**Kick-off: pneumatic three-jaw self-centring gripper**

Operators of robot cells want a gripper for loading round parts. They run the cells and pay for the repairs themselves, so a worn gripper has to be restored in their own workshop. We plan 400 a year.

**It must**
- carry 16 kg of round work by friction alone at 6 bar (friction 0.1, safety factor 2), with the fingers touching 20 mm above the jaw face; it also grips in bores
- move each jaw 13 mm, in 0.3 s or less at 6 bar
- bring the work back to the same centre within 0.1 mm
- run on filtered air at 2 to 8 bar from the cell's 5/2 valve, through two G1/8 ports
- work in dry cells at 5 to 60 °C, IP40
- need grease no more than once a year, at 3 million cycles a year
- let a fitter change the seals with hand tools while the jaws stay in place

**Limits**
- mass 2.8 kg without fingers
- body 140 mm across, height 80 mm including jaws
- open jaws within a 175 mm circle

**It must fit**
- existing adapter plates, with everything on a 114 mm pitch circle: some take three M8 screws from the jaw side, others send three M8 screws up from behind and have two 6 mm dowels
- existing fingers: two M6 screws 24 mm apart along the jaw, with an 8 mm cross tenon and a 5 mm dowel midway
- 4 mm round-slot magnetic switches that report open and closed

**Cost:** €450 to make, for a selling price near €900.

**Our side:** we are a small precision machine shop. There is no money for dies or moulds, and one fitter assembles at a bench with an arbor press.

## Design

**What the brief asks in forces**

Holding 16 kg takes 16 × 9.81 × 2 / 0.1 = 3,140 N, or 1,050 N a jaw at 6 bar. With contact 20 mm above the jaw, that force also tips each jaw in its guide. A crooked part can stop one jaw first, and then the whole piston force at 8 bar passes through one jaw's drive.

**Design decisions**

1. **The mounting circle sets the body and the bore.** M8 clearance holes of 8.5 mm on 114 mm reach 122.5 mm, so the body is 125 mm across. Inside them goes one 96 mm double-acting cylinder.
   - A 92 mm bore gives 9 % less closing force, about 970 N a jaw, which is too little.
   - A 100 mm bore with the same steps puts the retaining ring's groove at radius 52.75 mm, exactly where the mounting holes begin.

2. **Elbow levers turn the piston's stroke into jaw travel.** The piston moves 14.5 mm and each jaw 13 mm, so force rises by 14.5/13 = 1.115.
   - A hooked wedge at that ratio loses about 18 % on its sloping face at friction 0.1, against about 13 % for the levers. A slightly longer stroke would recover this within the height limit, but the wedge needs sloping undercut slots, hardened and ground, in four pieces. The cost aim decides against it.
   - The levers need only straight slots, round noses and a round groove.

3. **Round noses run in straight slots.** Each lever has arms of 16.2 and 14.5 mm at a right angle and swings 26.6° to each side. Both arms shorten by the same cosine, so the ratio stays constant. A forked arm round a pin in the jaw, for the same stroke and swing, would give cos² 26.6° = 0.80 of the force at both ends.

4. **One groove centres the work.** All three levers run in one groove round the rod, so the jaws must travel alike. Groove, slots and pivots have 0.04 mm of play, and the load takes it up on the same side at each grip.

5. **The levers sit in a carrier, not in the body.** Pins fitted through the body would need holes through some 37 mm of wall, and rod and levers would have to be joined blind. A separate carrier closes the cylinder and holds rod, piston and levers as one set that is built on the bench and comes out whole. It is 7075-T6, for the pins' sake.

6. **The piston is dished to save height.** The rod seal sits in a hub under the carrier's flange, and the piston's dish rises round it. A flat-topped piston would add 6.5 mm and bring the height to 79 mm of the 80 allowed.

7. **A retaining ring holds the bottom cover.** Only 3.75 mm of wall lies between its seat and the mounting holes, too little for screws. At 8 bar the cover pushes with 0.8 × π/4 × 98² = 6.0 kN. The 2.5 mm land below the ring bears 6,030 / (π × 101.5 × 2.5) = 7.6 MPa in shear at the groove's root.

8. **The jaws run in plain greased T-guides.** The body carries the foot, 27 × 8 mm, and the cover holds its shoulders down. Roller guides would waste less force but cost more. Grooves in the guide floors store grease, and a 2 mm hole under each finger's dowel lets a needle add 1 g. We plan this every 5 million cycles.

9. **Materials follow load and mass.** The body has about 360 cm³ of metal: 1.0 kg in aluminium, 2.8 kg in steel, which alone uses up the mass limit. Body and bottom cover are 6061-T6, the cheaper grade. Cover, carrier and piston are 7075-T6. Jaws and rod are hardened stainless 420, and the levers are case-hardened 16MnCr5.

**Force from piston to jaw, closing at 6 bar**

| Step | Value |
|---|---|
| Piston, less rod area and 4 % seal drag | 0.6 × π/4 × (96² − 28²) × 0.96 = 3,815 N |
| Each jaw before friction | 3,815 / 3 × 1.115 = 1,420 N |
| After friction at noses and pivot pin, about 13 %, jaw open | 1,420 × 0.87 = about 1,235 N |
| After guide friction, jaw open | 1,235 / (1 + 2 × 0.1 × 34/41) = about 1,060 N |

The 34 mm runs from the lever's nose to the finger's contact, and the 41 mm is the length of jaw still in the guide, which bears near both its ends.

With one jaw stopped at 8 bar, its lever takes 5,790 N from the rod. The pin then carries 8.7 kN, or 8,670 / (2 × 50.3) = 86 MPa in double shear.

**Air and signals**

Both ports are on one side, under a jaw. A 3 mm drilling leads from the lower one beneath the piston, to open, and from the upper one above it, to close. At 65 mm/s of piston speed the air in the drilling averages 7,238 × 65 / 7.07 = 67 m/s. The bore widens to 97.4 mm at the lower drilling, so the piston seal passes its edge unharmed. A ring magnet in the piston works switches in two grooves on the body. There are no cables inside.

**Bought parts**

Screws, hardened 8 × 40 pivot pins, a dowel, five nitrile O-rings, the ring magnet, the retaining ring and the label. All but magnet and label are standard sizes that an operator can buy anywhere. The box is also to hold two G1/8 check valves, with two tees and tube for their pilot lines.

**Making, at 400 a year**

- Body, carrier, piston, bottom cover and rod are turned from bar; all but the piston are then milled. Faces that must run true share a chucking.
- Cover, jaws and levers are milled from plate or bar. Jaws, levers and rod are hardened and then ground where they run.
- Body, cover, carrier and bottom cover are anodised; the fits allow for the layer.

**Assembly**

1. Bond the magnet into the piston; fit the piston seal and the small foot seal.
2. Press the dowel into the carrier; fit its seal and the rod seal.
3. Push the rod in from above. Add the piston from below and tighten its screw to 20 N m.
4. Lower each lever 6.6 mm outside its place, slide its nose into the groove and press in its pin.
5. With the body base up, insert this set, then the bottom cover with its seal and the retaining ring.
6. Turn the body over. Lay in the greased jaws and fit the cover, three long screws into the carrier and six short ones into the body. Stick on the label.

**Service:** with the jaws empty and the air shut off, vent both ports by hand, then take the gripper off its plate. Remove the retaining ring, lever out the bottom cover by its groove and undo the three inner screws. The drive set comes out below; cover and jaws stay. For the rod seal, the pivot pins are also driven out through their knock-out holes.

**Check against the brief**

- 16 kg: to be tested. The estimate at the worst point of the stroke is 1,060 N a jaw, or 16.2 kg. If the grease dries and friction reaches 0.17, this falls to about 870 N and 13 kg, a miss. Before release, either the grease must be shown to keep friction at 0.1 until it is renewed, or the piston's stroke and the levers' rod arms must grow; 7.5 mm of height is left for that.
- Grip in bores: to be tested. The whole piston area then works, 96² / (96² − 28²) = 1.09 times the closing force.
- 13 mm a jaw: met, 13.0 mm.
- 0.3 s: to be tested with the check valves fitted; 14.5 / 65 = 0.22 s planned.
- Centre within 0.1 mm: to be tested.
- 2 to 8 bar: to be tested, chiefly for smooth motion at 2 bar and for whether the check valves open at that pressure.
- 5 to 60 °C: to be tested; nitrile and the greases are chosen for it.
- IP40: to be tested with fingers on, since they cover the grease holes. The gap beside each jaw's neck is 0.75 mm.
- Grease once a year: to be tested; 5 million cycles planned against 3 million.
- Seal change with hand tools, jaws in place: met for four of the five seals; to be tested for the rod seal, whose pivot pins must be driven out and pressed back in.
- 2.8 kg: met, 2.44 kg estimated. That leaves 0.36 kg for the two check valves, their tees and tube, which must be chosen to stay within it.
- Size: met. Body 125 mm of 140, height 72.5 mm of 80, open jaws within 158 mm of 175.
- Adapter plates: three 8.5 mm holes, three M8 threads and two 6 H7 holes lie on 114 mm as asked. The brief gives no angles, so ours must be compared with the operators' plates before release.
- Fingers, ports and switch grooves: met, with M6 at 24 mm, an 8 H7 slot, a 5 H7 hole midway, G1/8 and 4.2 mm grooves. Whether the magnet, 10 mm from the switches' centres, reports both ends clearly is to be tested.
- €450: not costed; this must be done before release. Plain guides, 6061, standard seals and work without dies serve it; the two check valves add to it.

**When the air goes:** with bare ports the grip would go too, and 16 kg could fall on someone. So a pilot-operated check valve is screwed straight into each port, with no hose between it and the cylinder. A tee and a tube bring it pressure from the other port's line, which opens it to let the exhaust out. Each valve has a hand vent, since trapped air would drive out the bottom cover when its ring is removed. The ports lie 22.8 mm apart, the lower one 11.5 mm above the plate, so the valves may be 22 mm high at most and must seat within the 15 mm spot faces. They are to come in the box and be fitted at the cell before first use; no type is chosen and none is in the model yet. How long 16 kg then stays gripped is to be tested.

**Weak spots still open:** the piston stops without cushions; the blow on its stops must be worked out, for which we have to ask the operators for their heaviest fingers' mass. The guides have no wipers; if the grease test finds dirt in them, wipers must be added to the cover. The piston and rod seals slide some 87 km a year (3 million × 29 mm), so their life needs a test. The cover and guides also need a test at 8 bar with one jaw stopped.

design.py (build123d, millimetres) builds the pieces and their assembly, and ends with product, the parts list, where each made piece names the folder of its shop programs. Its other words: bodies: what moves as one, the first standing still; joins: how the copies of a body hold; joints: a tree, each at 0 in the pose drawn; flexible: thin and springy; stops: copies that meet at the end of a range; loops: pins that close a linkage; order: each copy with the way it comes from, and how far; show: about six seconds of the product at work; along: threaded on before the wire is fixed; yearly: how many are made in a year; spec: the ratings, loads, sizes and flows of such a product; drives: what moves each axis; tools: tool points with their payload.

FILE: design.py
"""Pneumatic three-jaw self-centring gripper, size 125: one piston, three elbow levers in a carrier, three jaws in greased T-guides."""
import math

from build123d import *


JAW_ANGLES = (90, 210, 330)
MOUNT_ANGLES = (30, 150, 270)
STROKE = 13  # of each jaw
PISTON_STROKE = 14.5
EDGE = 0.3  # broken edges
LEAD = 0.5  # lead-in chamfers
CONE_L, CONE_ANGLE = 1.5, 20  # lead-in cone at every edge that squeezes an O-ring, to ISO 3601-2
CONE_SLOPE = math.tan(math.radians(CONE_ANGLE))
CONE = CONE_L * CONE_SLOPE
RUNNING, SLIP, LOOSE = 0.04, 0.07, 0.2  # play of ground fits, of fits in aluminium and of sealed discs; each hard anodised piece takes 0.025 of it
PRESS = 0.02  # interference of pins in aluminium
REAM_STOCK = 0.2
TAP_DRILL = {6: 5, 8: 6.8}
PITCH = {6: 1, 8: 1.25}
DRILL_POINT = 140

# Body, outside
BODY_D, BODY_H = 125, 65
GUIDE_W, GUIDE_DEPTH = 27, 8
GUIDE_Z = BODY_H - GUIDE_DEPTH
MOUNT_PCD, MOUNT_HOLE = 114, 8.5  # three M8 cap screws (ISO 4762) from above
POCKET_W, POCKET_DEPTH = 15, 8
SWITCH_OFFSET = 17.6  # degrees from a mounting pocket
SWITCH_ANGLES = (MOUNT_ANGLES[2] + SWITCH_OFFSET, MOUNT_ANGLES[0] - SWITCH_OFFSET)
SWITCH_D, SWITCH_R, SWITCH_NECK = 4.2, 54, 3  # C-slot for 4 mm round magnetic switches
SWITCH_MOUTH_W, SWITCH_MOUTH_R = 5.5, 57
BASE_THREAD, BASE_THREAD_DEPTH, BASE_DRILL_DEPTH = 8, 14, 18
BASE_THREAD_ANGLES = (60, 180, 300)
BASE_DOWEL, BASE_DOWEL_DEPTH, BASE_DOWEL_ANGLES = 6, 10, (135, 315)  # 6 H7
PORT_D, PORT_PITCH, PORT_DRILL = 9.728, 0.907, 8.8  # G1/8 to ISO 228
PORT_DEPTH, PORT_DRILL_DEPTH = 7.5, 9
PORT_SPOT_D, PORT_FACE = 15, 61.5
PORT_OPEN_Z, PORT_CLOSE_Z = 11.5, 34.3
AIRWAY_D, AIRWAY_END = 3, 46.5

# Body, under the jaws
WINDOW_W, WINDOW_END, POCKET_CORNER = 18, 39.5, 4  # a lever comes up through it with 1 mm to spare each side, and the jaw runs on the unbroken lands beside it
HEAD_WAY_D = 29  # clears the rod's head
GREASE_W, GREASE_DEPTH = 3, 0.8  # grooves in each guide's floor store grease and lead it to the lever
GREASE_END, GREASE_CROSS_R, GREASE_CROSS_L = 58, 50, 20  # always under the jaw

# Body, cylinder
BORE, BORE_Z = 96, 36
FLANGE_SEAT_D, FLANGE_SEAT_Z = 92, 41.3  # takes the carrier's seal
SPIGOT_SEAT_D, CEILING_Z = 82, 52.5  # centres the carrier, which bears on the ceiling
BORE_FILLET = 0.8
SEAT_D, SEAT_Z = 98, 10.8  # takes the bottom cover, which stops on the bevelled step at its end, far enough in for the retaining ring to snap home
RELIEF_D, RELIEF_Z = 97.4, 12.4  # the piston's seal, 96.9 at most, passes the lower airway untouched on its way in, and works clear of the cone
RELIEF_CONE_Z = RELIEF_Z + (RELIEF_D - BORE) / 2 / CONE_SLOPE
CLIP_Z, CLIP_T, CLIP_GROOVE_D, CLIP_GROOVE_W = 2.5, 3, 101.5, 3.15  # DIN 472 98 x 3; the land below it is half the standard's, and bears 8 MPa in shear
CLIP_GROOVE_Z = CLIP_Z + CLIP_GROOVE_W  # the unloaded flank, where the bottom seal's lead-in cone begins
CLIP_BACK, CLIP_TAPER, CLIP_LUG, CLIP_EYE = 8.3, 2, 9, 3.5
CLIP_GAP, CLIP_EYE_ANGLE = 18, 14.5  # degrees

# Levers: two arms at a right angle; one round nose runs in the rod's groove, the other in a slot under the jaw.
# Each bears the whole piston force at 8 bar, for when one jaw is stopped first: 550 MPa in the case at its necks
PIVOT_R, PIVOT_Z = 26, 45.5
PIVOT_D, PIVOT_L = 8, 40
JAW_ARM = 14.5  # from the pivot to a nose's centre
ROD_ARM = JAW_ARM * PISTON_STROKE / STROKE
SWING = math.degrees(math.asin(STROKE / 2 / JAW_ARM))  # to each side of upright
NOSE_WAY, NOSE_TIP = 9, 2.5  # width of that groove and slot; the noses are cut off so far past their centres
NOSE_D = NOSE_WAY - RUNNING
LEVER_T, LEVER_HUB_D = 16, 15
NECK_R, JAW_NECK_ANGLE, ROD_NECK_ANGLE = 3.2, 33, 38  # hollow on each side of a neck, and how far round each nose it begins
LEVER_SLIDE = 6.6  # a lever is lowered so far outside its place, past the rod's head, and then slid in

# Lever carrier: the cylinder's upper wall. It holds levers and rod together as one set, and the three inner screws draw it up to the ceiling
SPIGOT_D, SPIGOT_CHAMFER = SPIGOT_SEAT_D - SLIP, 1
FLANGE_D, FLANGE_Z, FLANGE_TOP = FLANGE_SEAT_D - LOOSE, 34.5, 41
CARRIER_SEAL, CARRIER_SEAL_Z, CARRIER_GLAND_D, CARRIER_GLAND_W = (86, 2), 38.6, 88.8, 2.6
HUB_D, HUB_Z = 50, 27.5  # carries the rod seal
PASSAGE_D = 28  # guides the rod over its whole height
ROD_SEAL, ROD_SEAL_Z, ROD_GLAND_D, ROD_GLAND_W = (28, 2.5), 30.4, 32.2, 3.3
LEVER_POCKET_W, LEVER_POCKET_END, LEVER_POCKET_Z = LEVER_T + LOOSE, 42.3, 37.6
NOSE_POCKET_END, NOSE_POCKET_Z = 27, 33.4
PIN_ENTRY_D, KNOCK_OUT_D = 8.6, 6  # counterbore that leads a pivot pin in, and the hole that it is driven out by
DOWEL_D, DOWEL_L, DOWEL_DEPTH, DOWEL_R = 4, 12, 7, 33  # clocks the carrier to the guides
DOWEL_HOLE = DOWEL_D + 0.05  # in the body
CARRIER_SCREW_L, CARRIER_THREAD_DEPTH, CARRIER_DRILL_DEPTH = 30, 14, 17  # DIN 965 M8 x 30

# Piston, heights with the jaws closed
PISTON_D = BORE - 0.3  # the rod guides it, so only its seal touches the bore
PISTON_Z, PISTON_RIM_H = 12.5, 7
PISTON_SEAL, PISTON_SEAL_Z, PISTON_GLAND_D, PISTON_GLAND_W = (88, 3), 16.2, 90.8, 4  # stretched 3 %, squeezed 12 %
PISTON_BOSS_D, PISTON_BOSS_H = 58, 6.5
DISH_D, DISH_Z, DISH_FILLET = 59, HUB_Z - PISTON_STROKE, 1  # its floor carries the rod and is the stop on opening
MAGNET_OD, MAGNET_ID, MAGNET_H = 88, 80, 3
MAGNET_SEAT_D = MAGNET_OD + 0.1  # with room for the adhesive
SHELF_Z = PISTON_Z + PISTON_RIM_H - MAGNET_H
PILOT_SEAT_D = 16  # in the rod's foot; the piston's pilot stands in it, and gives the screw 6 mm of free shank
PILOT_D, PILOT_SEAT_DEPTH = PILOT_SEAT_D - SLIP, SHELF_Z - DISH_Z + LEAD
PISTON_SCREW_L, PISTON_SCREW_HEAD, PISTON_SCREW_SINK = 20, 17.9, 0.2  # ISO 10642 M8
PISTON_SCREW_KEY, PISTON_SCREW_SOCKET = 5, 3.5

# Rod
ROD_D = PASSAGE_D - SLIP
ROD_NECK_D, ROD_HEAD_H, ROD_ROOT_FILLET = 13, 6, 0.8
ROD_GROOVE_Z = PIVOT_Z - PISTON_STROKE / 2
ROD_SHANK_L = ROD_GROOVE_Z - NOSE_WAY / 2 - DISH_Z
ROD_L = ROD_SHANK_L + NOSE_WAY + ROD_HEAD_H
FOOT_SEAL, FOOT_GLAND_D, FOOT_GLAND_DEPTH = (16, 2), 21.4, 1.6  # round the pilot
ROD_THREAD, ROD_THREAD_DEPTH, ROD_DRILL_DEPTH = 8, 11.5, 14  # from the floor of the pilot's seat
ROD_SLOT_W, ROD_SLOT_DEPTH = 3, 1.5  # holds the rod on the bench while the piston screw is tightened

# Bottom cover
BOTTOM_D = SEAT_D - LOOSE
BOTTOM_Z, BOTTOM_RIM_H = CLIP_Z + CLIP_T, 5.4
BOTTOM_BOSS_D, BOTTOM_BOSS_Z, BOTTOM_FLOOR_Z = 76, 0.5, 5.5
PRY_D, PRY_Z, PRY_W = 73, 2, 2.5  # groove in the boss, by which two levers draw the cover for resealing
BOTTOM_SEAL, BOTTOM_SEAL_Z, BOTTOM_GLAND_D, BOTTOM_GLAND_W = (92, 2), 8.6, 94.8, 2.6
BOTTOM_WELL_D = PISTON_BOSS_D + 1  # takes the piston's boss
STOP_OD, STOP_ID = 86, 76  # ring that stops the piston on closing
NOTCH_W = 6  # lets the air across the stop ring

# Cover and its screws
COVER_T, COVER_BEVEL_H, COVER_BEVEL_ANGLE = 6, 1.5, 30
COVER_BEVEL_W = COVER_BEVEL_H / math.tan(math.radians(COVER_BEVEL_ANGLE))
COVER_SLOT_W, COVER_SLOT_END, COVER_SLOT_FILLET = 17.5, 22, 2.5
RIB_WAY_START, RIB_WAY_H = 7, 3.8  # each slot runs on under the cover, over the jaw's rib
SLOT_MOUTH_FILLET, SCALLOP_MOUTH_FILLET = 1.5, 0.5
SCALLOP_R, SCALLOP_ANGLE, SCALLOP_FILLET = 48.7, 44, 7
SCALLOP_ANGLES = (MOUNT_ANGLES[0], MOUNT_ANGLES[2])  # wide cut-outs, over a mounting pocket and a switch groove
RIM_NOTCH_ANGLE, RIM_NOTCH_W = MOUNT_ANGLES[1], 16  # over the third pocket alone
INNER_PCD, OUTER_PCD, OUTER_OFFSET = 45, 102, 22.5
SCREW_D, SCREW_L, SCREW_HEAD_D, SCREW_HEAD_H = 8, 20, 14.5, 4  # DIN 965 M8 x 20
SCREW_SINK, SCREW_HOLE, COUNTERSINK_D = 0.4, 8.5, 15
SCREW_THREAD_DEPTH, SCREW_DRILL_DEPTH = 17, 20
RECESS_SPAN, RECESS_W, RECESS_CORE, RECESS_DEPTH, RECESS_TURN = 9, 1.3, 4.4, 4, 20
SCREW_TIP = 0.8  # chamfer
SCREW_Z = BODY_H + COVER_T - SCREW_SINK
COUNTERSINK_DEPTH = SCREW_SINK + SCREW_HEAD_H - (COUNTERSINK_D - SCREW_D) / 2  # down to where the cone begins

# Jaw, radii with the jaws closed
JAW_W, JAW_FOOT_H = GUIDE_W - SLIP, GUIDE_DEPTH - RUNNING
JAW_TAIL = 8.5  # still under the cover when the jaw is open
JAW_END, JAW_CORNER = 65, 4
JAW_H, PAD = 15.5, 16
TENON_W, TENON_DEPTH = 8, 3.5  # 8 H7 cross slot for the finger's tenon
TENON_R = JAW_END - PAD - TENON_W / 2
NECK_START = JAW_END - 2 * PAD - TENON_W
FINGER_THREAD, FINGER_PITCH = 6, 24
FINGER_THREAD_DEPTH, FINGER_DRILL_DEPTH = 9, 11
FINGER_DOWEL, FINGER_DOWEL_DEPTH = 5, 7  # 5 H7
GREASE_HOLE = 2  # through the dowel hole's floor, for regreasing with a needle
SOCKET_R = PIVOT_R - STROKE / 2  # the slot for the lever's nose runs right across, so that a wheel can grind its flanks
SOCKET_DEPTH, SOCKET_FILLET = 6.2, 1
RIB_H = 3.5  # on the tail, bridging that slot
JAW_ROOT_FILLET = 0.5  # against cracks in the quench

# Type label, left blank
LABEL_W, LABEL_H, LABEL_T, LABEL_Z, LABEL_CORNER = 35, 22, 0.1, 14, 2

ON_BASE = (Align.CENTER, Align.CENTER, Align.MIN)
HANGING = (Align.CENTER, Align.CENTER, Align.MAX)
OUTWARD = (Align.MIN, Align.CENTER)


def polar(radius, angle):
    return radius * math.cos(math.radians(angle)), radius * math.sin(math.radians(angle))


def turned(angles):
    return [Rot(0, 0, angle) for angle in angles]


def point_length(d):
    return d / 2 / math.tan(math.radians(DRILL_POINT / 2))


INNER_SPOTS = [polar(INNER_PCD / 2, a) for a in MOUNT_ANGLES]
OUTER_SPOTS = [polar(OUTER_PCD / 2, a + side * OUTER_OFFSET) for a in JAW_ANGLES for side in (-1, 1)]
SCREW_SPOTS = INNER_SPOTS + OUTER_SPOTS
DOWEL_SPOT = polar(DOWEL_R, MOUNT_ANGLES[2])
FINGER_SPOTS = [(TENON_R + side * FINGER_PITCH / 2, 0) for side in (-1, 1)]


def revolved(points, rounded=(), radius=0, datum=0):
    """A solid of revolution about Z from its half section, as (radius, height) points; some corners are rounded, and the height datum becomes z = 0."""
    with BuildPart() as solid:
        with BuildSketch(Plane.XZ.shift_origin((0, 0, -datum))) as section:
            Polygon(*points, align=None)
            if rounded:
                fillet([section.vertices().sort_by_distance(corner)[0] for corner in rounded], radius)
        revolve(axis=Axis.Z)
    return solid.part


def gland(mouth, floor, middle, width):
    """The four corners of a groove in a half section, upward."""
    return [(mouth, middle - width / 2), (floor, middle - width / 2), (floor, middle + width / 2), (mouth, middle + width / 2)]


def blind_hole(drill, drill_depth, size=None, depth=0, lead=EDGE):
    """A drilled hole down from z = 0 with its mouth chamfered, tapped or reamed to size over depth."""
    r = (size or drill) / 2
    step = [(r, -depth), (drill / 2, -depth)] if size else []
    mouth = [(r + lead, 0), (r, -lead)] if lead else [(r, 0)]
    return revolved([(0, 0), *mouth, *step, (drill / 2, -drill_depth), (0, -drill_depth - point_length(drill))])


def tapped_hole(size, depth, drill_depth):
    return blind_hole(TAP_DRILL[size], drill_depth, size, depth)


def make_body():
    r, bore, seat, relief, flange, spigot, way = (d / 2 for d in (BODY_D, BORE, SEAT_D, RELIEF_D, FLANGE_SEAT_D, SPIGOT_SEAT_D, HEAD_WAY_D))
    barrel = revolved([
        (seat + CONE, 0), (r - LEAD, 0), (r, LEAD), (r, BODY_H - EDGE), (r - EDGE, BODY_H), (way, BODY_H), (way, CEILING_Z + LEAD), (way + LEAD, CEILING_Z),
        (spigot, CEILING_Z), (spigot, FLANGE_SEAT_Z + LEAD), (spigot + LEAD, FLANGE_SEAT_Z),
        (flange, FLANGE_SEAT_Z), (flange, BORE_Z + CONE_L), (flange + CONE, BORE_Z),
        (bore, BORE_Z), (bore, RELIEF_CONE_Z), (relief, RELIEF_Z), (relief, SEAT_Z + seat - relief),
        (seat, SEAT_Z), (seat, CLIP_GROOVE_Z + CONE_L), (seat + CONE, CLIP_GROOVE_Z),
        (CLIP_GROOVE_D / 2, CLIP_GROOVE_Z), (CLIP_GROOVE_D / 2, CLIP_Z), (seat, CLIP_Z), (seat, CONE_L)],
        [(spigot, CEILING_Z), (flange, FLANGE_SEAT_Z), (bore, BORE_Z)], BORE_FILLET)
    screw_hole = tapped_hole(SCREW_D, SCREW_THREAD_DEPTH, SCREW_DRILL_DEPTH)
    base_hole = tapped_hole(BASE_THREAD, BASE_THREAD_DEPTH, BASE_DRILL_DEPTH)
    dowel_hole = blind_hole(BASE_DOWEL - REAM_STOCK, BASE_DOWEL_DEPTH + 1, BASE_DOWEL, BASE_DOWEL_DEPTH)
    port = blind_hole(PORT_DRILL, PORT_DRILL_DEPTH, PORT_D, PORT_DEPTH)
    airway = blind_hole(AIRWAY_D, PORT_FACE - AIRWAY_END, lead=0)
    with BuildPart() as body:
        add(barrel)
        # Jaw guides, with a lead-in along their top edges
        wall = [(GUIDE_W / 2, GUIDE_Z), (GUIDE_W / 2, BODY_H - LEAD), (GUIDE_W / 2 + LEAD, BODY_H)]
        with BuildSketch(*[Plane.YZ.rotated((0, 0, a)) for a in JAW_ANGLES]):
            Polygon(*wall, *[(-y, z) for y, z in reversed(wall)], align=None)
        extrude(amount=BODY_D, mode=Mode.SUBTRACT)
        # Windows for the levers
        with BuildSketch(Plane.XY.offset(CEILING_Z)):
            with Locations(*turned(JAW_ANGLES)):
                RectangleRounded(WINDOW_END, WINDOW_W, POCKET_CORNER, align=OUTWARD)
        extrude(amount=BODY_H, mode=Mode.SUBTRACT)
        # Grease grooves
        with BuildSketch(Plane.XY.offset(GUIDE_Z)):
            with Locations(*turned(JAW_ANGLES)):
                with Locations((GREASE_END / 2, 0)):
                    SlotCenterToCenter(GREASE_END, GREASE_W)
                with Locations((GREASE_CROSS_R, 0)):
                    SlotCenterToCenter(GREASE_CROSS_L, GREASE_W, rotation=90)
        extrude(amount=-GREASE_DEPTH, mode=Mode.SUBTRACT)
        # The outer screws hold in the body; the inner ones and the dowel pass through to the carrier
        with Locations(*[(x, y, BODY_H) for x, y in OUTER_SPOTS]):
            add(screw_hole, mode=Mode.SUBTRACT)
        with Locations(*[(x, y, BODY_H) for x, y in INNER_SPOTS]):
            CounterSinkHole(SCREW_HOLE / 2, SCREW_HOLE / 2 + EDGE, depth=BODY_H - CEILING_Z, counter_sink_angle=90)
        with Locations(Location((*DOWEL_SPOT, CEILING_Z), (180, 0, 0))):
            CounterSinkHole(DOWEL_HOLE / 2, DOWEL_HOLE / 2 + LEAD, depth=BODY_H - CEILING_Z, counter_sink_angle=90)
        # Mounting pockets and holes
        with BuildSketch(Plane.XY.offset(BODY_H)):
            with Locations(*turned(MOUNT_ANGLES)):
                with Locations((MOUNT_PCD / 2 + POCKET_W / 2, 0)):
                    SlotCenterToCenter(POCKET_W, POCKET_W)
        extrude(amount=-POCKET_DEPTH, mode=Mode.SUBTRACT)
        with Locations(*[Location((*polar(MOUNT_PCD / 2, a), z), (flip, 0, 0)) for a in MOUNT_ANGLES for z, flip in ((BODY_H - POCKET_DEPTH, 0), (0, 180))]):
            CounterSinkHole(MOUNT_HOLE / 2, MOUNT_HOLE / 2 + EDGE, depth=BODY_H / 2, counter_sink_angle=90)
        # Switch grooves
        with BuildSketch():
            with Locations(*turned(SWITCH_ANGLES)):
                with Locations((SWITCH_R, 0)):
                    Circle(SWITCH_D / 2)
                    Rectangle(r - SWITCH_R, SWITCH_NECK, align=OUTWARD)
                with Locations((SWITCH_MOUTH_R, 0)):
                    Rectangle(r - SWITCH_R, SWITCH_MOUTH_W, align=OUTWARD)
        extrude(amount=BODY_H, mode=Mode.SUBTRACT)
        # Base threads and dowel holes
        for hole, angles in ((base_hole, BASE_THREAD_ANGLES), (dowel_hole, BASE_DOWEL_ANGLES)):
            with Locations(*[Location((*polar(MOUNT_PCD / 2, a), 0), (180, 0, 0)) for a in angles]):
                add(hole, mode=Mode.SUBTRACT)
        # Air ports: the lower opens the jaws, the upper closes them
        with Locations(*[Location((0, PORT_FACE, z), (-90, 0, 0)) for z in (PORT_OPEN_Z, PORT_CLOSE_Z)]):
            Cylinder(PORT_SPOT_D / 2, PORT_DEPTH, align=ON_BASE, mode=Mode.SUBTRACT)
            add(port, mode=Mode.SUBTRACT)
            add(airway, mode=Mode.SUBTRACT)
    return body.part


def pivot_hole():
    """From its counterbore's floor at z = 0: the pin's reamed seat, a shoulder, and the knock-out hole."""
    entry, seat, core, way = PIN_ENTRY_D / 2, (PIVOT_D - PRESS) / 2, (PIVOT_D - REAM_STOCK) / 2, KNOCK_OUT_D / 2
    return revolved([
        (0, PIVOT_L), (entry, PIVOT_L), (entry, point_length(PIN_ENTRY_D - PIVOT_D)), (seat, 0), (seat, -PIVOT_L), (core, -PIVOT_L), (core, -PIVOT_L - LEAD),
        (way, -PIVOT_L - LEAD - point_length(2 * (core - way))), (way, -2 * PIVOT_L), (0, -2 * PIVOT_L)])


def make_lever_carrier():
    """The top face, which bears on the body's ceiling, is z = 0."""
    spigot, flange, hub, passage, half = SPIGOT_D / 2, FLANGE_D / 2, HUB_D / 2, PASSAGE_D / 2, LEVER_POCKET_W / 2
    blank = revolved([
        (passage + EDGE, HUB_Z), (hub, HUB_Z), (hub + FLANGE_Z - HUB_Z, FLANGE_Z), (flange - EDGE, FLANGE_Z), (flange, FLANGE_Z + EDGE),
        *gland(flange, CARRIER_GLAND_D / 2, CARRIER_SEAL_Z, CARRIER_GLAND_W), (flange, FLANGE_TOP - LEAD), (flange - LEAD, FLANGE_TOP),
        (spigot, FLANGE_TOP), (spigot, CEILING_Z - SPIGOT_CHAMFER), (spigot - SPIGOT_CHAMFER, CEILING_Z), (passage + CONE, CEILING_Z), (passage, CEILING_Z - CONE_L),
        *reversed(gland(passage, ROD_GLAND_D / 2, ROD_SEAL_Z, ROD_GLAND_W)), (passage, HUB_Z + EDGE)], datum=CEILING_Z)
    pin_hole = pivot_hole()
    screw_hole = tapped_hole(SCREW_D, CARRIER_THREAD_DEPTH, CARRIER_DRILL_DEPTH)
    dowel_hole = blind_hole(DOWEL_D - REAM_STOCK, DOWEL_DEPTH + 1, DOWEL_D - PRESS, DOWEL_DEPTH)
    with BuildPart() as carrier:
        add(blank)
        # Lever slots through the spigot, with a lead-in along their top edges
        wall = [(half, FLANGE_TOP - CEILING_Z), (half, -LEAD), (half + LEAD, 0)]
        with BuildSketch(*[Plane.YZ.rotated((0, 0, a)) for a in JAW_ANGLES]):
            Polygon(*wall, *[(-y, z) for y, z in reversed(wall)], align=None)
        extrude(amount=flange, mode=Mode.SUBTRACT)
        # They are sunk into the flange, and deeper where the noses dip
        for end, floor in ((LEVER_POCKET_END, LEVER_POCKET_Z), (NOSE_POCKET_END, NOSE_POCKET_Z)):
            with BuildSketch(Plane.XY.offset(floor - CEILING_Z)):
                with Locations(*turned(JAW_ANGLES)):
                    RectangleRounded(end, LEVER_POCKET_W, POCKET_CORNER, align=OUTWARD)
            extrude(amount=FLANGE_TOP - floor, mode=Mode.SUBTRACT)
        with Locations(*turned(JAW_ANGLES)):
            with Locations(Location((PIVOT_R, PIVOT_L / 2, PIVOT_Z - CEILING_Z), (-90, 0, 0))):
                add(pin_hole, mode=Mode.SUBTRACT)
        with Locations(*INNER_SPOTS):
            add(screw_hole, mode=Mode.SUBTRACT)
        with Locations(DOWEL_SPOT):
            add(dowel_hole, mode=Mode.SUBTRACT)
    return carrier.part


def scallop():
    """One cut-out of the cover's rim, about +X."""
    half = SCALLOP_ANGLE / 2
    with BuildSketch() as cut:
        Polygon((0, 0), polar(BODY_D * 0.6, -half), polar(BODY_D * 0.6, half), align=None)
        Circle(SCALLOP_R, mode=Mode.SUBTRACT)
        fillet([v for v in cut.vertices() if abs(abs(v.Y) - polar(SCALLOP_R, half)[1]) < 0.01], SCALLOP_FILLET)
    return cut.sketch


def cover_outline():
    r = BODY_D / 2
    cut_out = scallop()
    with BuildSketch() as outline:
        Circle(r)
        with Locations(*turned(SCALLOP_ANGLES)):
            add(cut_out, mode=Mode.SUBTRACT)
        with Locations(Rot(0, 0, RIM_NOTCH_ANGLE)):
            with Locations((SCALLOP_R + RIM_NOTCH_W, 0)):
                SlotCenterToCenter(RIM_NOTCH_W, RIM_NOTCH_W, mode=Mode.SUBTRACT)
        with Locations(*turned(JAW_ANGLES)):
            with Locations((COVER_SLOT_END, 0)):
                RectangleRounded(r, COVER_SLOT_W, COVER_SLOT_FILLET, align=OUTWARD, mode=Mode.SUBTRACT)
        slot_half, notch_half = (math.degrees(math.asin(width / 2 / r)) for width in (COVER_SLOT_W, RIM_NOTCH_W))
        mouths = ((JAW_ANGLES, slot_half, SLOT_MOUTH_FILLET), (SCALLOP_ANGLES, SCALLOP_ANGLE / 2, SCALLOP_MOUTH_FILLET), ([RIM_NOTCH_ANGLE], notch_half, SCALLOP_MOUTH_FILLET))
        for angles, half, radius in mouths:
            fillet([outline.vertices().sort_by_distance(polar(r, a + side * half))[0] for a in angles for side in (-1, 1)], radius)
    return outline.sketch


def make_cover():
    r = BODY_D / 2
    outline = cover_outline()
    bevel = revolved([(r + COVER_BEVEL_W, COVER_T - 2 * COVER_BEVEL_H), (r + COVER_BEVEL_W, COVER_T), (r - COVER_BEVEL_W, COVER_T)])
    with BuildPart() as cover:
        extrude(outline, amount=COVER_T)
        add(bevel, mode=Mode.SUBTRACT)
        with BuildSketch():
            with Locations(*turned(JAW_ANGLES)):
                with Locations((RIB_WAY_START, 0)):
                    RectangleRounded(COVER_SLOT_END, COVER_SLOT_W, COVER_SLOT_FILLET, align=OUTWARD)
        extrude(amount=RIB_WAY_H, mode=Mode.SUBTRACT)
        with Locations(*[(x, y, COVER_T - COUNTERSINK_DEPTH) for x, y in SCREW_SPOTS]):
            Cylinder(COUNTERSINK_D / 2, COVER_T, align=ON_BASE, mode=Mode.SUBTRACT)
            CounterSinkHole(SCREW_HOLE / 2, COUNTERSINK_D / 2, depth=COVER_T, counter_sink_angle=90)
    return cover.part


def make_jaw():
    """X runs outward from the gripper's axis; the underside is z = 0."""
    w, rib, floor = JAW_W / 2, JAW_FOOT_H + RIB_H, JAW_H - TENON_DEPTH
    near, far = TENON_R - TENON_W / 2, TENON_R + TENON_W / 2
    finger_hole = tapped_hole(FINGER_THREAD, FINGER_THREAD_DEPTH, FINGER_DRILL_DEPTH)
    dowel_hole = blind_hole(FINGER_DOWEL - REAM_STOCK, FINGER_DOWEL_DEPTH + 1, FINGER_DOWEL, FINGER_DOWEL_DEPTH)
    with BuildPart() as jaw:
        # Foot, its lower edges broken all round
        with BuildSketch():
            Polygon((JAW_TAIL, -w), (JAW_END - JAW_CORNER, -w), (JAW_END, JAW_CORNER - w), (JAW_END, w - JAW_CORNER), (JAW_END - JAW_CORNER, w), (JAW_TAIL, w), align=None)
        extrude(amount=JAW_FOOT_H)
        chamfer(jaw.edges().group_by(Axis.Z)[0], EDGE)
        # Rib and neck, which the cross slot parts into two pads
        with BuildSketch(Plane.XZ) as side:
            Polygon((JAW_TAIL, JAW_FOOT_H), (JAW_END, JAW_FOOT_H), (JAW_END, JAW_H), (far, JAW_H), (far, floor), (near, floor), (near, JAW_H),
                    (NECK_START, JAW_H), (NECK_START, rib), (JAW_TAIL, rib), align=None)
            fillet([side.vertices().sort_by_distance(root)[0] for root in ((far, floor), (near, floor), (NECK_START, rib))], JAW_ROOT_FILLET)
        extrude(amount=PAD / 2, both=True)
        roots = jaw.edges().filter_by(Axis.X).filter_by_position(Axis.Z, JAW_FOOT_H - EDGE, JAW_FOOT_H + EDGE)
        fillet(roots.filter_by_position(Axis.Y, -PAD / 2 - EDGE, PAD / 2 + EDGE), JAW_ROOT_FILLET)
        chamfer(jaw.edges().group_by(Axis.Z)[-1], EDGE)
        with Locations(*[(x, y, JAW_H) for x, y in FINGER_SPOTS]):
            add(finger_hole, mode=Mode.SUBTRACT)
        with Locations((TENON_R, 0, floor)):
            add(dowel_hole, mode=Mode.SUBTRACT)
            Hole(GREASE_HOLE / 2, depth=floor)
        # Slot for the lever's nose, with a lead-in that also clears the lever's neck
        flank = [(NOSE_WAY / 2 + LEAD, 0), (NOSE_WAY / 2, LEAD), (NOSE_WAY / 2, SOCKET_DEPTH)]
        with BuildSketch(Plane.XZ.shift_origin((SOCKET_R, 0, 0))) as socket:
            Polygon(*flank, *[(-x, z) for x, z in reversed(flank)], align=None)
            fillet(socket.vertices().group_by(Axis.Y)[-1], SOCKET_FILLET)
        extrude(amount=JAW_W, both=True, mode=Mode.SUBTRACT)
    return jaw.part


def lever_outline():
    """The pivot is the origin; the jaw's arm points along +Y and the rod's along -X."""
    hub, nose = LEVER_HUB_D / 2, NOSE_D / 2
    arms = ((JAW_ARM, 90, JAW_NECK_ANGLE), (ROD_ARM, 180, ROD_NECK_ANGLE))
    outer_sides = (-1, 1)  # away from the other arm

    def neck_point(arm, side, radius=nose):
        """Where a nose runs into its neck; further out on that line lies the hollow's centre."""
        length, turn, angle = arm
        return Vector(polar(length, turn)) + Vector(polar(radius, turn + side * (90 + angle)))

    # A straight web joins the two inner hollows, and a tangent joins each outer one to the hub
    hollows = [neck_point(arm, -side, nose + NECK_R) for arm, side in zip(arms, outer_sides)]
    web = [hollow + (hollows[1] - hollows[0]).normalized().rotate(Axis.Z, 90) * NECK_R for hollow in hollows]
    backs = []
    with BuildSketch() as outline:
        with BuildLine():
            for arm, side, web_end in zip(arms, outer_sides, web):
                length, turn, _ = arm
                hollow = neck_point(arm, side, nose + NECK_R)
                across = hollow.normalized().rotate(Axis.Z, side * math.degrees(math.acos((hub + NECK_R) / hollow.length)))
                backs.append(across * hub)
                Line(across * hub, hollow - across * NECK_R)
                RadiusArc(hollow - across * NECK_R, neck_point(arm, side), -side * NECK_R)
                ThreePointArc(neck_point(arm, side), polar(length + nose, turn), neck_point(arm, -side))
                RadiusArc(neck_point(arm, -side), web_end, -side * NECK_R)
            Line(*web)
            ThreePointArc(backs[0], polar(hub, -45), backs[1])
        make_face()
        with Locations((-ROD_ARM - NOSE_TIP, JAW_ARM + NOSE_TIP)):
            Rectangle(2 * ROD_ARM, 2 * JAW_ARM, align=(Align.MIN, Align.MAX), mode=Mode.INTERSECT)
    return outline.sketch


def make_lever():
    outline = lever_outline()
    with BuildPart() as lever:
        extrude(outline, amount=LEVER_T, dir=(0, 0, 1))
        with Locations((0, 0, LEVER_T), Rot(180, 0, 0)):
            CounterSinkHole((PIVOT_D + RUNNING) / 2, PIVOT_D / 2 + EDGE, depth=LEVER_T, counter_sink_angle=90)
    return lever.part


def make_rod():
    r, seat, neck = ROD_D / 2, PILOT_SEAT_D / 2, ROD_NECK_D / 2
    low, high, top = ROD_SHANK_L, ROD_SHANK_L + NOSE_WAY, ROD_L
    blank = revolved([
        (0, PILOT_SEAT_DEPTH), (seat, PILOT_SEAT_DEPTH), (seat, FOOT_GLAND_DEPTH + EDGE), (seat + EDGE, FOOT_GLAND_DEPTH),
        (FOOT_GLAND_D / 2, FOOT_GLAND_DEPTH), (FOOT_GLAND_D / 2, 0), (r - CONE, 0), (r, CONE_L),
        (r, low - LEAD), (r - LEAD, low), (neck, low), (neck, high), (r - LEAD, high), (r, high + LEAD),
        (r, top - LEAD), (r - LEAD, top), (0, top)], [(seat, PILOT_SEAT_DEPTH), (FOOT_GLAND_D / 2, FOOT_GLAND_DEPTH), (neck, low), (neck, high)], ROD_ROOT_FILLET)
    thread = tapped_hole(ROD_THREAD, ROD_THREAD_DEPTH, ROD_DRILL_DEPTH)
    with BuildPart() as rod:
        add(blank)
        with Locations(Location((0, 0, PILOT_SEAT_DEPTH), (180, 0, 0))):
            add(thread, mode=Mode.SUBTRACT)
        with Locations((0, 0, top)):
            Box(PASSAGE_D, ROD_SLOT_W, ROD_SLOT_DEPTH, align=HANGING, mode=Mode.SUBTRACT)
    return rod.part


def make_piston():
    """The underside of the rim is z = 0."""
    r, boss, seat, dish, pilot, hole = (d / 2 for d in (PISTON_D, PISTON_BOSS_D, MAGNET_SEAT_D, DISH_D, PILOT_D, SCREW_HOLE))
    under, top = PISTON_Z - PISTON_BOSS_H, PISTON_Z + PISTON_RIM_H
    sink = PISTON_SCREW_HEAD / 2 - hole + PISTON_SCREW_SINK
    return revolved([
        (hole, under + sink), (hole + sink, under), (boss, under), (boss + PISTON_BOSS_H, PISTON_Z), (r - LEAD, PISTON_Z), (r, PISTON_Z + LEAD),
        *gland(r, PISTON_GLAND_D / 2, PISTON_SEAL_Z, PISTON_GLAND_W), (r, top - LEAD), (r - LEAD, top),
        (seat + EDGE, top), (seat, top - EDGE), (seat, SHELF_Z), (dish, SHELF_Z), (dish, DISH_Z),
        (pilot, DISH_Z), (pilot, SHELF_Z - EDGE), (pilot - EDGE, SHELF_Z), (hole, SHELF_Z)], [(dish, DISH_Z), (pilot, DISH_Z)], DISH_FILLET, PISTON_Z)


def make_bottom_cover():
    """The face that rests on the retaining ring is z = 0."""
    r, boss, well, rim = BOTTOM_D / 2, BOTTOM_BOSS_D / 2, BOTTOM_WELL_D / 2, BOTTOM_Z + BOTTOM_RIM_H
    blank = revolved([
        (0, BOTTOM_BOSS_Z), (boss - EDGE, BOTTOM_BOSS_Z), (boss, BOTTOM_BOSS_Z + EDGE), *gland(boss, PRY_D / 2, PRY_Z + PRY_W / 2, PRY_W), (boss, BOTTOM_Z),
        (r - EDGE, BOTTOM_Z), (r, BOTTOM_Z + EDGE), *gland(r, BOTTOM_GLAND_D / 2, BOTTOM_SEAL_Z, BOTTOM_GLAND_W), (r, rim - EDGE), (r - EDGE, rim),
        (STOP_OD / 2, rim), (STOP_OD / 2, PISTON_Z), (STOP_ID / 2, PISTON_Z), (STOP_ID / 2, rim),
        (well + rim - BOTTOM_FLOOR_Z, rim), (well, BOTTOM_FLOOR_Z), (0, BOTTOM_FLOOR_Z)], datum=BOTTOM_Z)
    with BuildPart() as cover:
        add(blank)
        with BuildSketch(Plane.XY.offset(BOTTOM_RIM_H)):
            with Locations(*turned(JAW_ANGLES)):
                Rectangle(r, NOTCH_W, align=OUTWARD)
        extrude(amount=PISTON_Z - rim, mode=Mode.SUBTRACT)
    return cover.part


def make_cover_screw(length=SCREW_L):
    r, head = SCREW_D / 2, SCREW_HEAD_D / 2
    blank = revolved([(0, 0), (head, 0), (head, head - r - SCREW_HEAD_H), (r, -SCREW_HEAD_H), (r, SCREW_TIP - length), (r - SCREW_TIP, -length), (0, -length)])
    with BuildPart() as screw:
        add(blank)
        # Cross recess: four wings, a tapered core and the four fine marks between the wings
        for turn, span, width, depth in ((0, RECESS_SPAN, RECESS_W, RECESS_DEPTH), (45, RECESS_SPAN - 2, EDGE, LEAD)):
            for angle in (turn, turn + 90):
                with BuildSketch(Plane.XZ.rotated((0, 0, angle))):
                    Polygon((-span / 2, 0), (-span / 6, -depth), (span / 6, -depth), (span / 2, 0), align=None)
                extrude(amount=width / 2, both=True, mode=Mode.SUBTRACT)
        with BuildSketch():
            Rectangle(RECESS_CORE, RECESS_CORE, rotation=45)
        extrude(amount=-RECESS_DEPTH, taper=15, mode=Mode.SUBTRACT)
    return screw.part


def make_carrier_screw():
    return make_cover_screw(CARRIER_SCREW_L)


def make_piston_screw():
    r, head = ROD_THREAD / 2, PISTON_SCREW_HEAD / 2
    blank = revolved([(0, 0), (head, 0), (r, r - head), (r, SCREW_TIP - PISTON_SCREW_L), (r - SCREW_TIP, -PISTON_SCREW_L), (0, -PISTON_SCREW_L)])
    with BuildPart() as screw:
        add(blank)
        with BuildSketch():
            RegularPolygon(PISTON_SCREW_KEY / 2, 6, major_radius=False)
        extrude(amount=-PISTON_SCREW_SOCKET, mode=Mode.SUBTRACT)
    return screw.part


def make_pivot_pin(d=PIVOT_D, length=PIVOT_L):
    with BuildPart() as pin:
        Cylinder(d / 2, length, align=ON_BASE)
        chamfer(pin.edges().filter_by(GeomType.CIRCLE), d / 10)
    return pin.part


def make_carrier_dowel():
    return make_pivot_pin(DOWEL_D, DOWEL_L)


def make_o_ring(bore, cord, stretched_to=None):
    with BuildPart() as ring:
        Torus(((stretched_to or bore) + cord) / 2, cord / 2)
    return ring.part


def make_magnet():
    with BuildPart() as magnet:
        with BuildSketch():
            Circle(MAGNET_OD / 2)
            Circle(MAGNET_ID / 2, mode=Mode.SUBTRACT)
        extrude(amount=MAGNET_H)
    return magnet.part


def make_retaining_ring():
    r = CLIP_GROOVE_D / 2
    eyes = [polar(r - CLIP_LUG / 2 - LEAD, side * CLIP_EYE_ANGLE) for side in (-1, 1)]
    with BuildPart() as ring:
        with BuildSketch():
            Circle(r)
            with Locations((CLIP_TAPER, 0)):
                Circle(r - CLIP_BACK + CLIP_TAPER, mode=Mode.SUBTRACT)
            with Locations(*eyes):
                Circle(CLIP_LUG / 2)
                Circle(CLIP_EYE / 2, mode=Mode.SUBTRACT)
            Polygon((0, 0), polar(2 * r, -CLIP_GAP / 2), polar(2 * r, CLIP_GAP / 2), align=None, mode=Mode.SUBTRACT)
        extrude(amount=CLIP_T)
    return ring.part


def make_label():
    """As stuck on the body, about +X."""
    r = BODY_D / 2
    with BuildPart() as label:
        with BuildSketch():
            Circle(r + LABEL_T)
            Circle(r, mode=Mode.SUBTRACT)
        extrude(amount=LABEL_H, both=True)
        with BuildSketch(Plane.YZ):
            RectangleRounded(2 * r * math.sin(LABEL_W / 2 / r), LABEL_H, LABEL_CORNER)
        extrude(amount=BODY_D, mode=Mode.INTERSECT)
    return label.part

if __name__ == "__main__":
    jaw, lever, pivot_pin, cover_screw, carrier_screw = make_jaw(), make_lever(), make_pivot_pin(), make_cover_screw(), make_carrier_screw()
    stations = turned(JAW_ANGLES)
    assembly = Compound(children=[
        Location((0, 0, 0)) * make_body(),  # Body-1
        Location((0, 0, BODY_H)) * make_cover(),  # Cover-1
        *[Location((x, y, SCREW_Z), (0, 0, RECESS_TURN)) * cover_screw for x, y in OUTER_SPOTS],  # Cover screw
        *[Location((x, y, SCREW_Z), (0, 0, RECESS_TURN)) * carrier_screw for x, y in INNER_SPOTS],  # Carrier screw
        *[s * Location((0, 0, GUIDE_Z)) * jaw for s in stations],  # Jaw
        Location((0, 0, CEILING_Z)) * make_lever_carrier(),  # Lever carrier-1
        Location((0, 0, CARRIER_SEAL_Z)) * make_o_ring(*CARRIER_SEAL, CARRIER_GLAND_D),  # Carrier seal-1
        Location((*DOWEL_SPOT, CEILING_Z - DOWEL_DEPTH)) * make_carrier_dowel(),  # Carrier dowel-1
        *[s * Location((PIVOT_R, LEVER_T / 2, PIVOT_Z), (90, 0, SWING)) * lever for s in stations],  # Lever
        *[s * Location((PIVOT_R, PIVOT_L / 2, PIVOT_Z), (90, 0, 0)) * pivot_pin for s in stations],  # Pivot pin
        Location((0, 0, DISH_Z)) * make_rod(),  # Rod-1
        Location((0, 0, ROD_SEAL_Z)) * make_o_ring(*ROD_SEAL),  # Rod seal-1
        Location((0, 0, DISH_Z + FOOT_GLAND_DEPTH / 2)) * make_o_ring(*FOOT_SEAL),  # Foot seal-1
        Location((0, 0, PISTON_Z)) * make_piston(),  # Piston-1
        Location((0, 0, PISTON_SEAL_Z)) * make_o_ring(*PISTON_SEAL, PISTON_GLAND_D),  # Piston seal-1
        Location((0, 0, SHELF_Z)) * make_magnet(),  # Magnet-1
        Location((0, 0, PISTON_Z - PISTON_BOSS_H + PISTON_SCREW_SINK), (180, 0, 0)) * make_piston_screw(),  # Piston screw-1
        Location((0, 0, BOTTOM_Z)) * make_bottom_cover(),  # Bottom cover-1
        Location((0, 0, BOTTOM_SEAL_Z)) * make_o_ring(*BOTTOM_SEAL, BOTTOM_GLAND_D),  # Bottom seal-1
        Location((0, 0, CLIP_Z), (0, 0, JAW_ANGLES[0])) * make_retaining_ring(),  # Retaining ring-1
        Location((0, 0, LABEL_Z), (0, 0, JAW_ANGLES[2])) * make_label(),  # Label-1
    ])


def at(angle, radius, z):
    return [*polar(radius, angle), z]


def copies(name, count):
    return [f"{name}-{n + 1}" for n in range(count)]


def o_ring(size):
    return {"bought": f"ORING {size[0]}x{size[1]}", "material": "rubber NBR"}


def countersunk_screw(length):
    return {"bought": f"cross-recessed countersunk screw DIN 965 M{SCREW_D}x{length}", "material": "steel", "finish": "zinc steel",
            "threads": [{"male": True, "d": SCREW_D, "pitch": PITCH[SCREW_D], "from": [0, 0, -SCREW_HEAD_H], "to": [0, 0, -length]}]}


UPRIGHT = math.cos(math.radians(SWING))  # the share of an arm's length that is left at the ends of the swing
STATIONS = list(enumerate(JAW_ANGLES, 1))
BAR, BAR_MOST = 6, 8
SEAL_DRAG = 0.04  # the share of the piston's force that its seals take
PUSH = math.pi / 4 * BORE ** 2 / 10  # newtons a bar, opening, before the seals' drag
PULL = math.pi / 4 * (BORE ** 2 - PASSAGE_D ** 2) / 10 * (1 - SEAL_DRAG)  # closing, after it
GRIP = 1090  # newtons a jaw, closing at 6 bar; 1,420 before friction, and 1,060 to 1,130 greased (friction 0.1) on fingers 20 long

# Lubrication: noses, pivots, rod groove, jaw slots and guides run in lithium EP grease with MoS2, NLGI 2 (DIN 51502 KPF2K-30), 8 g in all;
# bore, rod and O-rings in a pneumatic grease that suits NBR, so the air needs no oil. Every 5 million cycles 1 g goes down each jaw's
# grease hole, and along the groove in the guide's floor to the lever.
# Supply: filtered air, 2 to 8 bar, from the user's 5/2 valve to two G1/8 ports. Nothing inside is electric:
# the piston's magnet works the user's 10 to 30 V switches in the two grooves, so there are no cables.
product = {
    "name": "Pneumatic three-jaw self-centring gripper, size 125",
    "yearly": 400,
    "pieces": {
        "Body": {"folder": "body", "material": "aluminium 6061-T6", "finish": "#48484a anodised aluminium"},
        "Cover": {"folder": "cover", "material": "aluminium 7075-T6", "finish": "#4e5052 anodised aluminium"},
        "Jaw": {"folder": "jaw", "material": "stainless steel 420", "finish": "stainless steel"},
        "Lever": {"folder": "lever", "material": "case-hardening steel 16MnCr5", "finish": "blackened steel"},
        "Lever carrier": {"folder": "lever_carrier", "material": "aluminium 7075-T6", "finish": "#8c8c88 anodised aluminium"},
        "Rod": {"folder": "rod", "material": "stainless steel 420", "finish": "stainless steel",
                "threads": [{"male": False, "d": ROD_THREAD, "pitch": PITCH[ROD_THREAD], "from": [0, 0, PILOT_SEAT_DEPTH], "to": [0, 0, PILOT_SEAT_DEPTH + ROD_THREAD_DEPTH]}]},
        "Piston": {"folder": "piston", "material": "aluminium 7075-T6", "finish": "aluminium"},
        "Bottom cover": {"folder": "bottom_cover", "material": "aluminium 6061-T6", "finish": "#48484a anodised aluminium"},
        "Cover screw": countersunk_screw(SCREW_L),
        "Carrier screw": countersunk_screw(CARRIER_SCREW_L),
        "Piston screw": {"bought": f"ISO10642 M{ROD_THREAD}x{PISTON_SCREW_L}"},
        "Pivot pin": {"bought": f"hardened dowel pin ISO 8734 {PIVOT_D}x{PIVOT_L}", "material": "bearing steel 100Cr6", "finish": "steel"},
        "Carrier dowel": {"bought": f"ISO2338 {DOWEL_D}x{DOWEL_L}"},
        "Piston seal": o_ring(PISTON_SEAL),
        "Carrier seal": o_ring(CARRIER_SEAL),
        "Rod seal": o_ring(ROD_SEAL),
        "Foot seal": o_ring(FOOT_SEAL),
        "Bottom seal": o_ring(BOTTOM_SEAL),
        "Magnet": {"bought": f"bonded neodymium ring magnet {MAGNET_OD} x {MAGNET_ID} x {MAGNET_H}", "material": "neodymium", "finish": "dark grey plastic", "grams": 19},
        "Retaining ring": {"bought": f"internal circlip DIN 472 {SEAT_D}x{CLIP_T}", "material": "spring steel", "finish": "blackened steel", "flexible": True},
        "Label": {"bought": f"self-adhesive polyester label {LABEL_W} x {LABEL_H}", "material": "PET", "finish": "white plastic", "grams": 0.1},
    },
    "bodies": {
        "housing": ["Body-1"],
        "piston": ["Piston-1", "Rod-1", "Piston screw-1", "Piston seal-1", "Foot seal-1", "Magnet-1"],
        **{f"lever {n}": [f"Lever-{n}"] for n, _ in STATIONS},
        **{f"jaw {n}": [f"Jaw-{n}"] for n, _ in STATIONS},
    },
    "joins": [
        *[[pin, "Lever carrier-1", "press"] for pin in [*copies("Pivot pin", 3), "Carrier dowel-1"]],
        ["Magnet-1", "Piston-1", "glue"],
        ["Label-1", "Body-1", "glue"],
    ],
    "joints": [
        {"name": "piston", "type": "slide", "on": "housing", "moves": "piston", "at": [0, 0, PISTON_Z], "axis": [0, 0, 1], "range": [0, PISTON_STROKE]},
        *[{"name": f"lever {n}", "type": "hinge", "on": "housing", "moves": f"lever {n}", "at": at(a, PIVOT_R, PIVOT_Z), "axis": at(a + 90, 1, 0), "range": [0, 2 * SWING]} for n, a in STATIONS],
        *[{"name": f"jaw {n}", "type": "slide", "on": "housing", "moves": f"jaw {n}", "at": at(a, TENON_R, GUIDE_Z + GUIDE_DEPTH / 2), "axis": at(a, 1, 0), "range": [0, STROKE]} for n, a in STATIONS],
    ],
    "loops": [
        *[{"between": ["piston", f"lever {n}"], "type": "slot", "at": at(a, PIVOT_R - ROD_ARM * UPRIGHT, ROD_GROOVE_Z), "axis": at(a + 90, 1, 0), "along": at(a, 1, 0)} for n, a in STATIONS],
        *[{"between": [f"jaw {n}", f"lever {n}"], "type": "slot", "at": at(a, SOCKET_R, PIVOT_Z + JAW_ARM * UPRIGHT), "axis": at(a + 90, 1, 0), "along": [0, 0, 1]} for n, a in STATIONS],
    ],
    "stops": [
        {"joint": "piston", "at": 0, "between": ["Piston-1", "Bottom cover-1"]},
        {"joint": "piston", "at": PISTON_STROKE, "between": ["Piston-1", "Lever carrier-1"]},
    ],
    "drives": [{"joint": "piston", "by": ["Body-1", "Piston-1"], "rated": round(PULL * BAR), "peak": round(PULL * BAR_MOST), "speed": 65, "brake": False}],
    # 16 kg follows from the closing force, with friction 0.1 and a safety of 2; it hangs on the axis from all three jaws, not from one
    "tools": [{"on": "Jaw-1", "at": at(JAW_ANGLES[0], TENON_R, GUIDE_Z + JAW_H), "payload_kg": 16}],
    "order": [
        # On the bench, one piece at a time. The pinned levers then hold rod and piston in the carrier
        {"group": "piston set", "steps": [
            {"put": ["Piston-1"]},
            {"put": ["Magnet-1"], "from": [0, 0, 1], "travel": 10},
            {"put": ["Piston seal-1"], "from": [0, 0, 1], "travel": 10},  # each O-ring with seal grease
            {"put": ["Foot seal-1"], "from": [0, 0, 1], "travel": 15}]},
        {"group": "drive set", "steps": [
            {"put": ["Lever carrier-1"]},
            {"put": ["Carrier dowel-1"], "from": [0, 0, 1], "travel": 10},
            {"put": ["Carrier seal-1"], "from": [0, 0, -1], "travel": 15},
            {"put": ["Rod seal-1"], "from": [0, 0, -1], "travel": 10},
            {"put": ["Rod-1"], "from": [0, 0, 1], "travel": 45},  # foot first; seal grease on the shank, EP grease in the groove
            {"put": ["@piston set"], "from": [0, 0, -1], "travel": 15},
            {"put": ["Piston screw-1"], "from": [0, 0, -1], "travel": 25},  # 20 N m
            *[step for n, a in STATIONS for step in (
                {"put": [f"Lever-{n}"], "path": [at(a, LEVER_SLIDE, 0), [0, 0, 25]]},  # EP grease in its bore and slot, and on both noses
                {"put": [f"Pivot pin-{n}"], "from": at(a + 90, 1, 0), "travel": 60})]]},
        # Body base up, with seal grease in the bore. The squeezed O-rings hold the drive set until its screws are in
        {"put": ["Body-1"]},
        {"put": ["@drive set"], "from": [0, 0, -1], "travel": 70},
        {"group": "bottom set", "steps": [
            {"put": ["Bottom cover-1"]},
            {"put": ["Bottom seal-1"], "from": [0, 0, 1], "travel": 10}]},
        {"put": ["@bottom set"], "from": [0, 0, -1], "travel": 20},
        {"put": ["Retaining ring-1"], "from": [0, 0, -1], "travel": 10},
        # Body turned upright, with EP grease in the guides and their grooves
        {"put": copies("Jaw", 3), "from": [0, 0, 1], "travel": 20},  # EP grease on foot, shoulders and slot
        {"put": ["Cover-1"], "from": [0, 0, 1], "travel": 15},
        {"put": copies("Carrier screw", len(INNER_SPOTS)), "from": [0, 0, 1], "travel": 35},
        {"put": copies("Cover screw", len(OUTER_SPOTS)), "from": [0, 0, 1], "travel": 25},
        {"put": ["Label-1"], "from": at(JAW_ANGLES[2], 1, 0), "travel": 10},
    ],
    "show": [
        {"move": {"piston": PISTON_STROKE}, "seconds": 1.5},
        {"move": {"piston": PISTON_STROKE / 2}, "seconds": 1},
        {"move": {"piston": PISTON_STROKE}, "seconds": 1},
        {"move": {"piston": 0}, "seconds": 1.5},
        {"move": {"piston": PISTON_STROKE}, "seconds": 0.5},
        {"move": {"piston": 0}, "seconds": 0.5},
    ],
    "spec": {
        "grams": 2440,
        "size": [BODY_D, None, GUIDE_Z + JAW_H],
        "ip": 40,
        "mates": [["Body-1", "G1/8"], ["Body-1", f"PCD {MOUNT_PCD}"], ["Body-1", f"M{BASE_THREAD}"], ["Jaw-1", f"M{FINGER_THREAD}"]],
        "flows": [
            {"of": "air", "bar": BAR_MOST, "in": [0, PORT_FACE - 2, PORT_OPEN_Z], "out": [0, STOP_ID / 2 - 2, PISTON_Z - 1], "bore": 2.5},
            {"of": "air", "bar": BAR_MOST, "in": [0, PORT_FACE - 2, PORT_CLOSE_Z], "out": [0, -STOP_ID / 2, FLANGE_Z - 0.5], "bore": 2.5}],
        "work": [{"drive": "piston", "by": "fluid", "out": f"jaw {n}", "travel": STROKE, "newtons": GRIP, "rated": round(PULL * BAR / len(STATIONS))} for n, _ in STATIONS],
        "loads": [
            {"in": "Body-1", "bar": BAR_MOST},
            {"joint": "piston", "newtons": round(PUSH * BAR_MOST)},
            *[{"on": f"Jaw-{n}", "newtons": round(GRIP * BAR_MOST / BAR), "way": at(a, 1, 0), "at": at(a, TENON_R, GUIDE_Z + JAW_H)} for n, a in STATIONS]],
    },
}
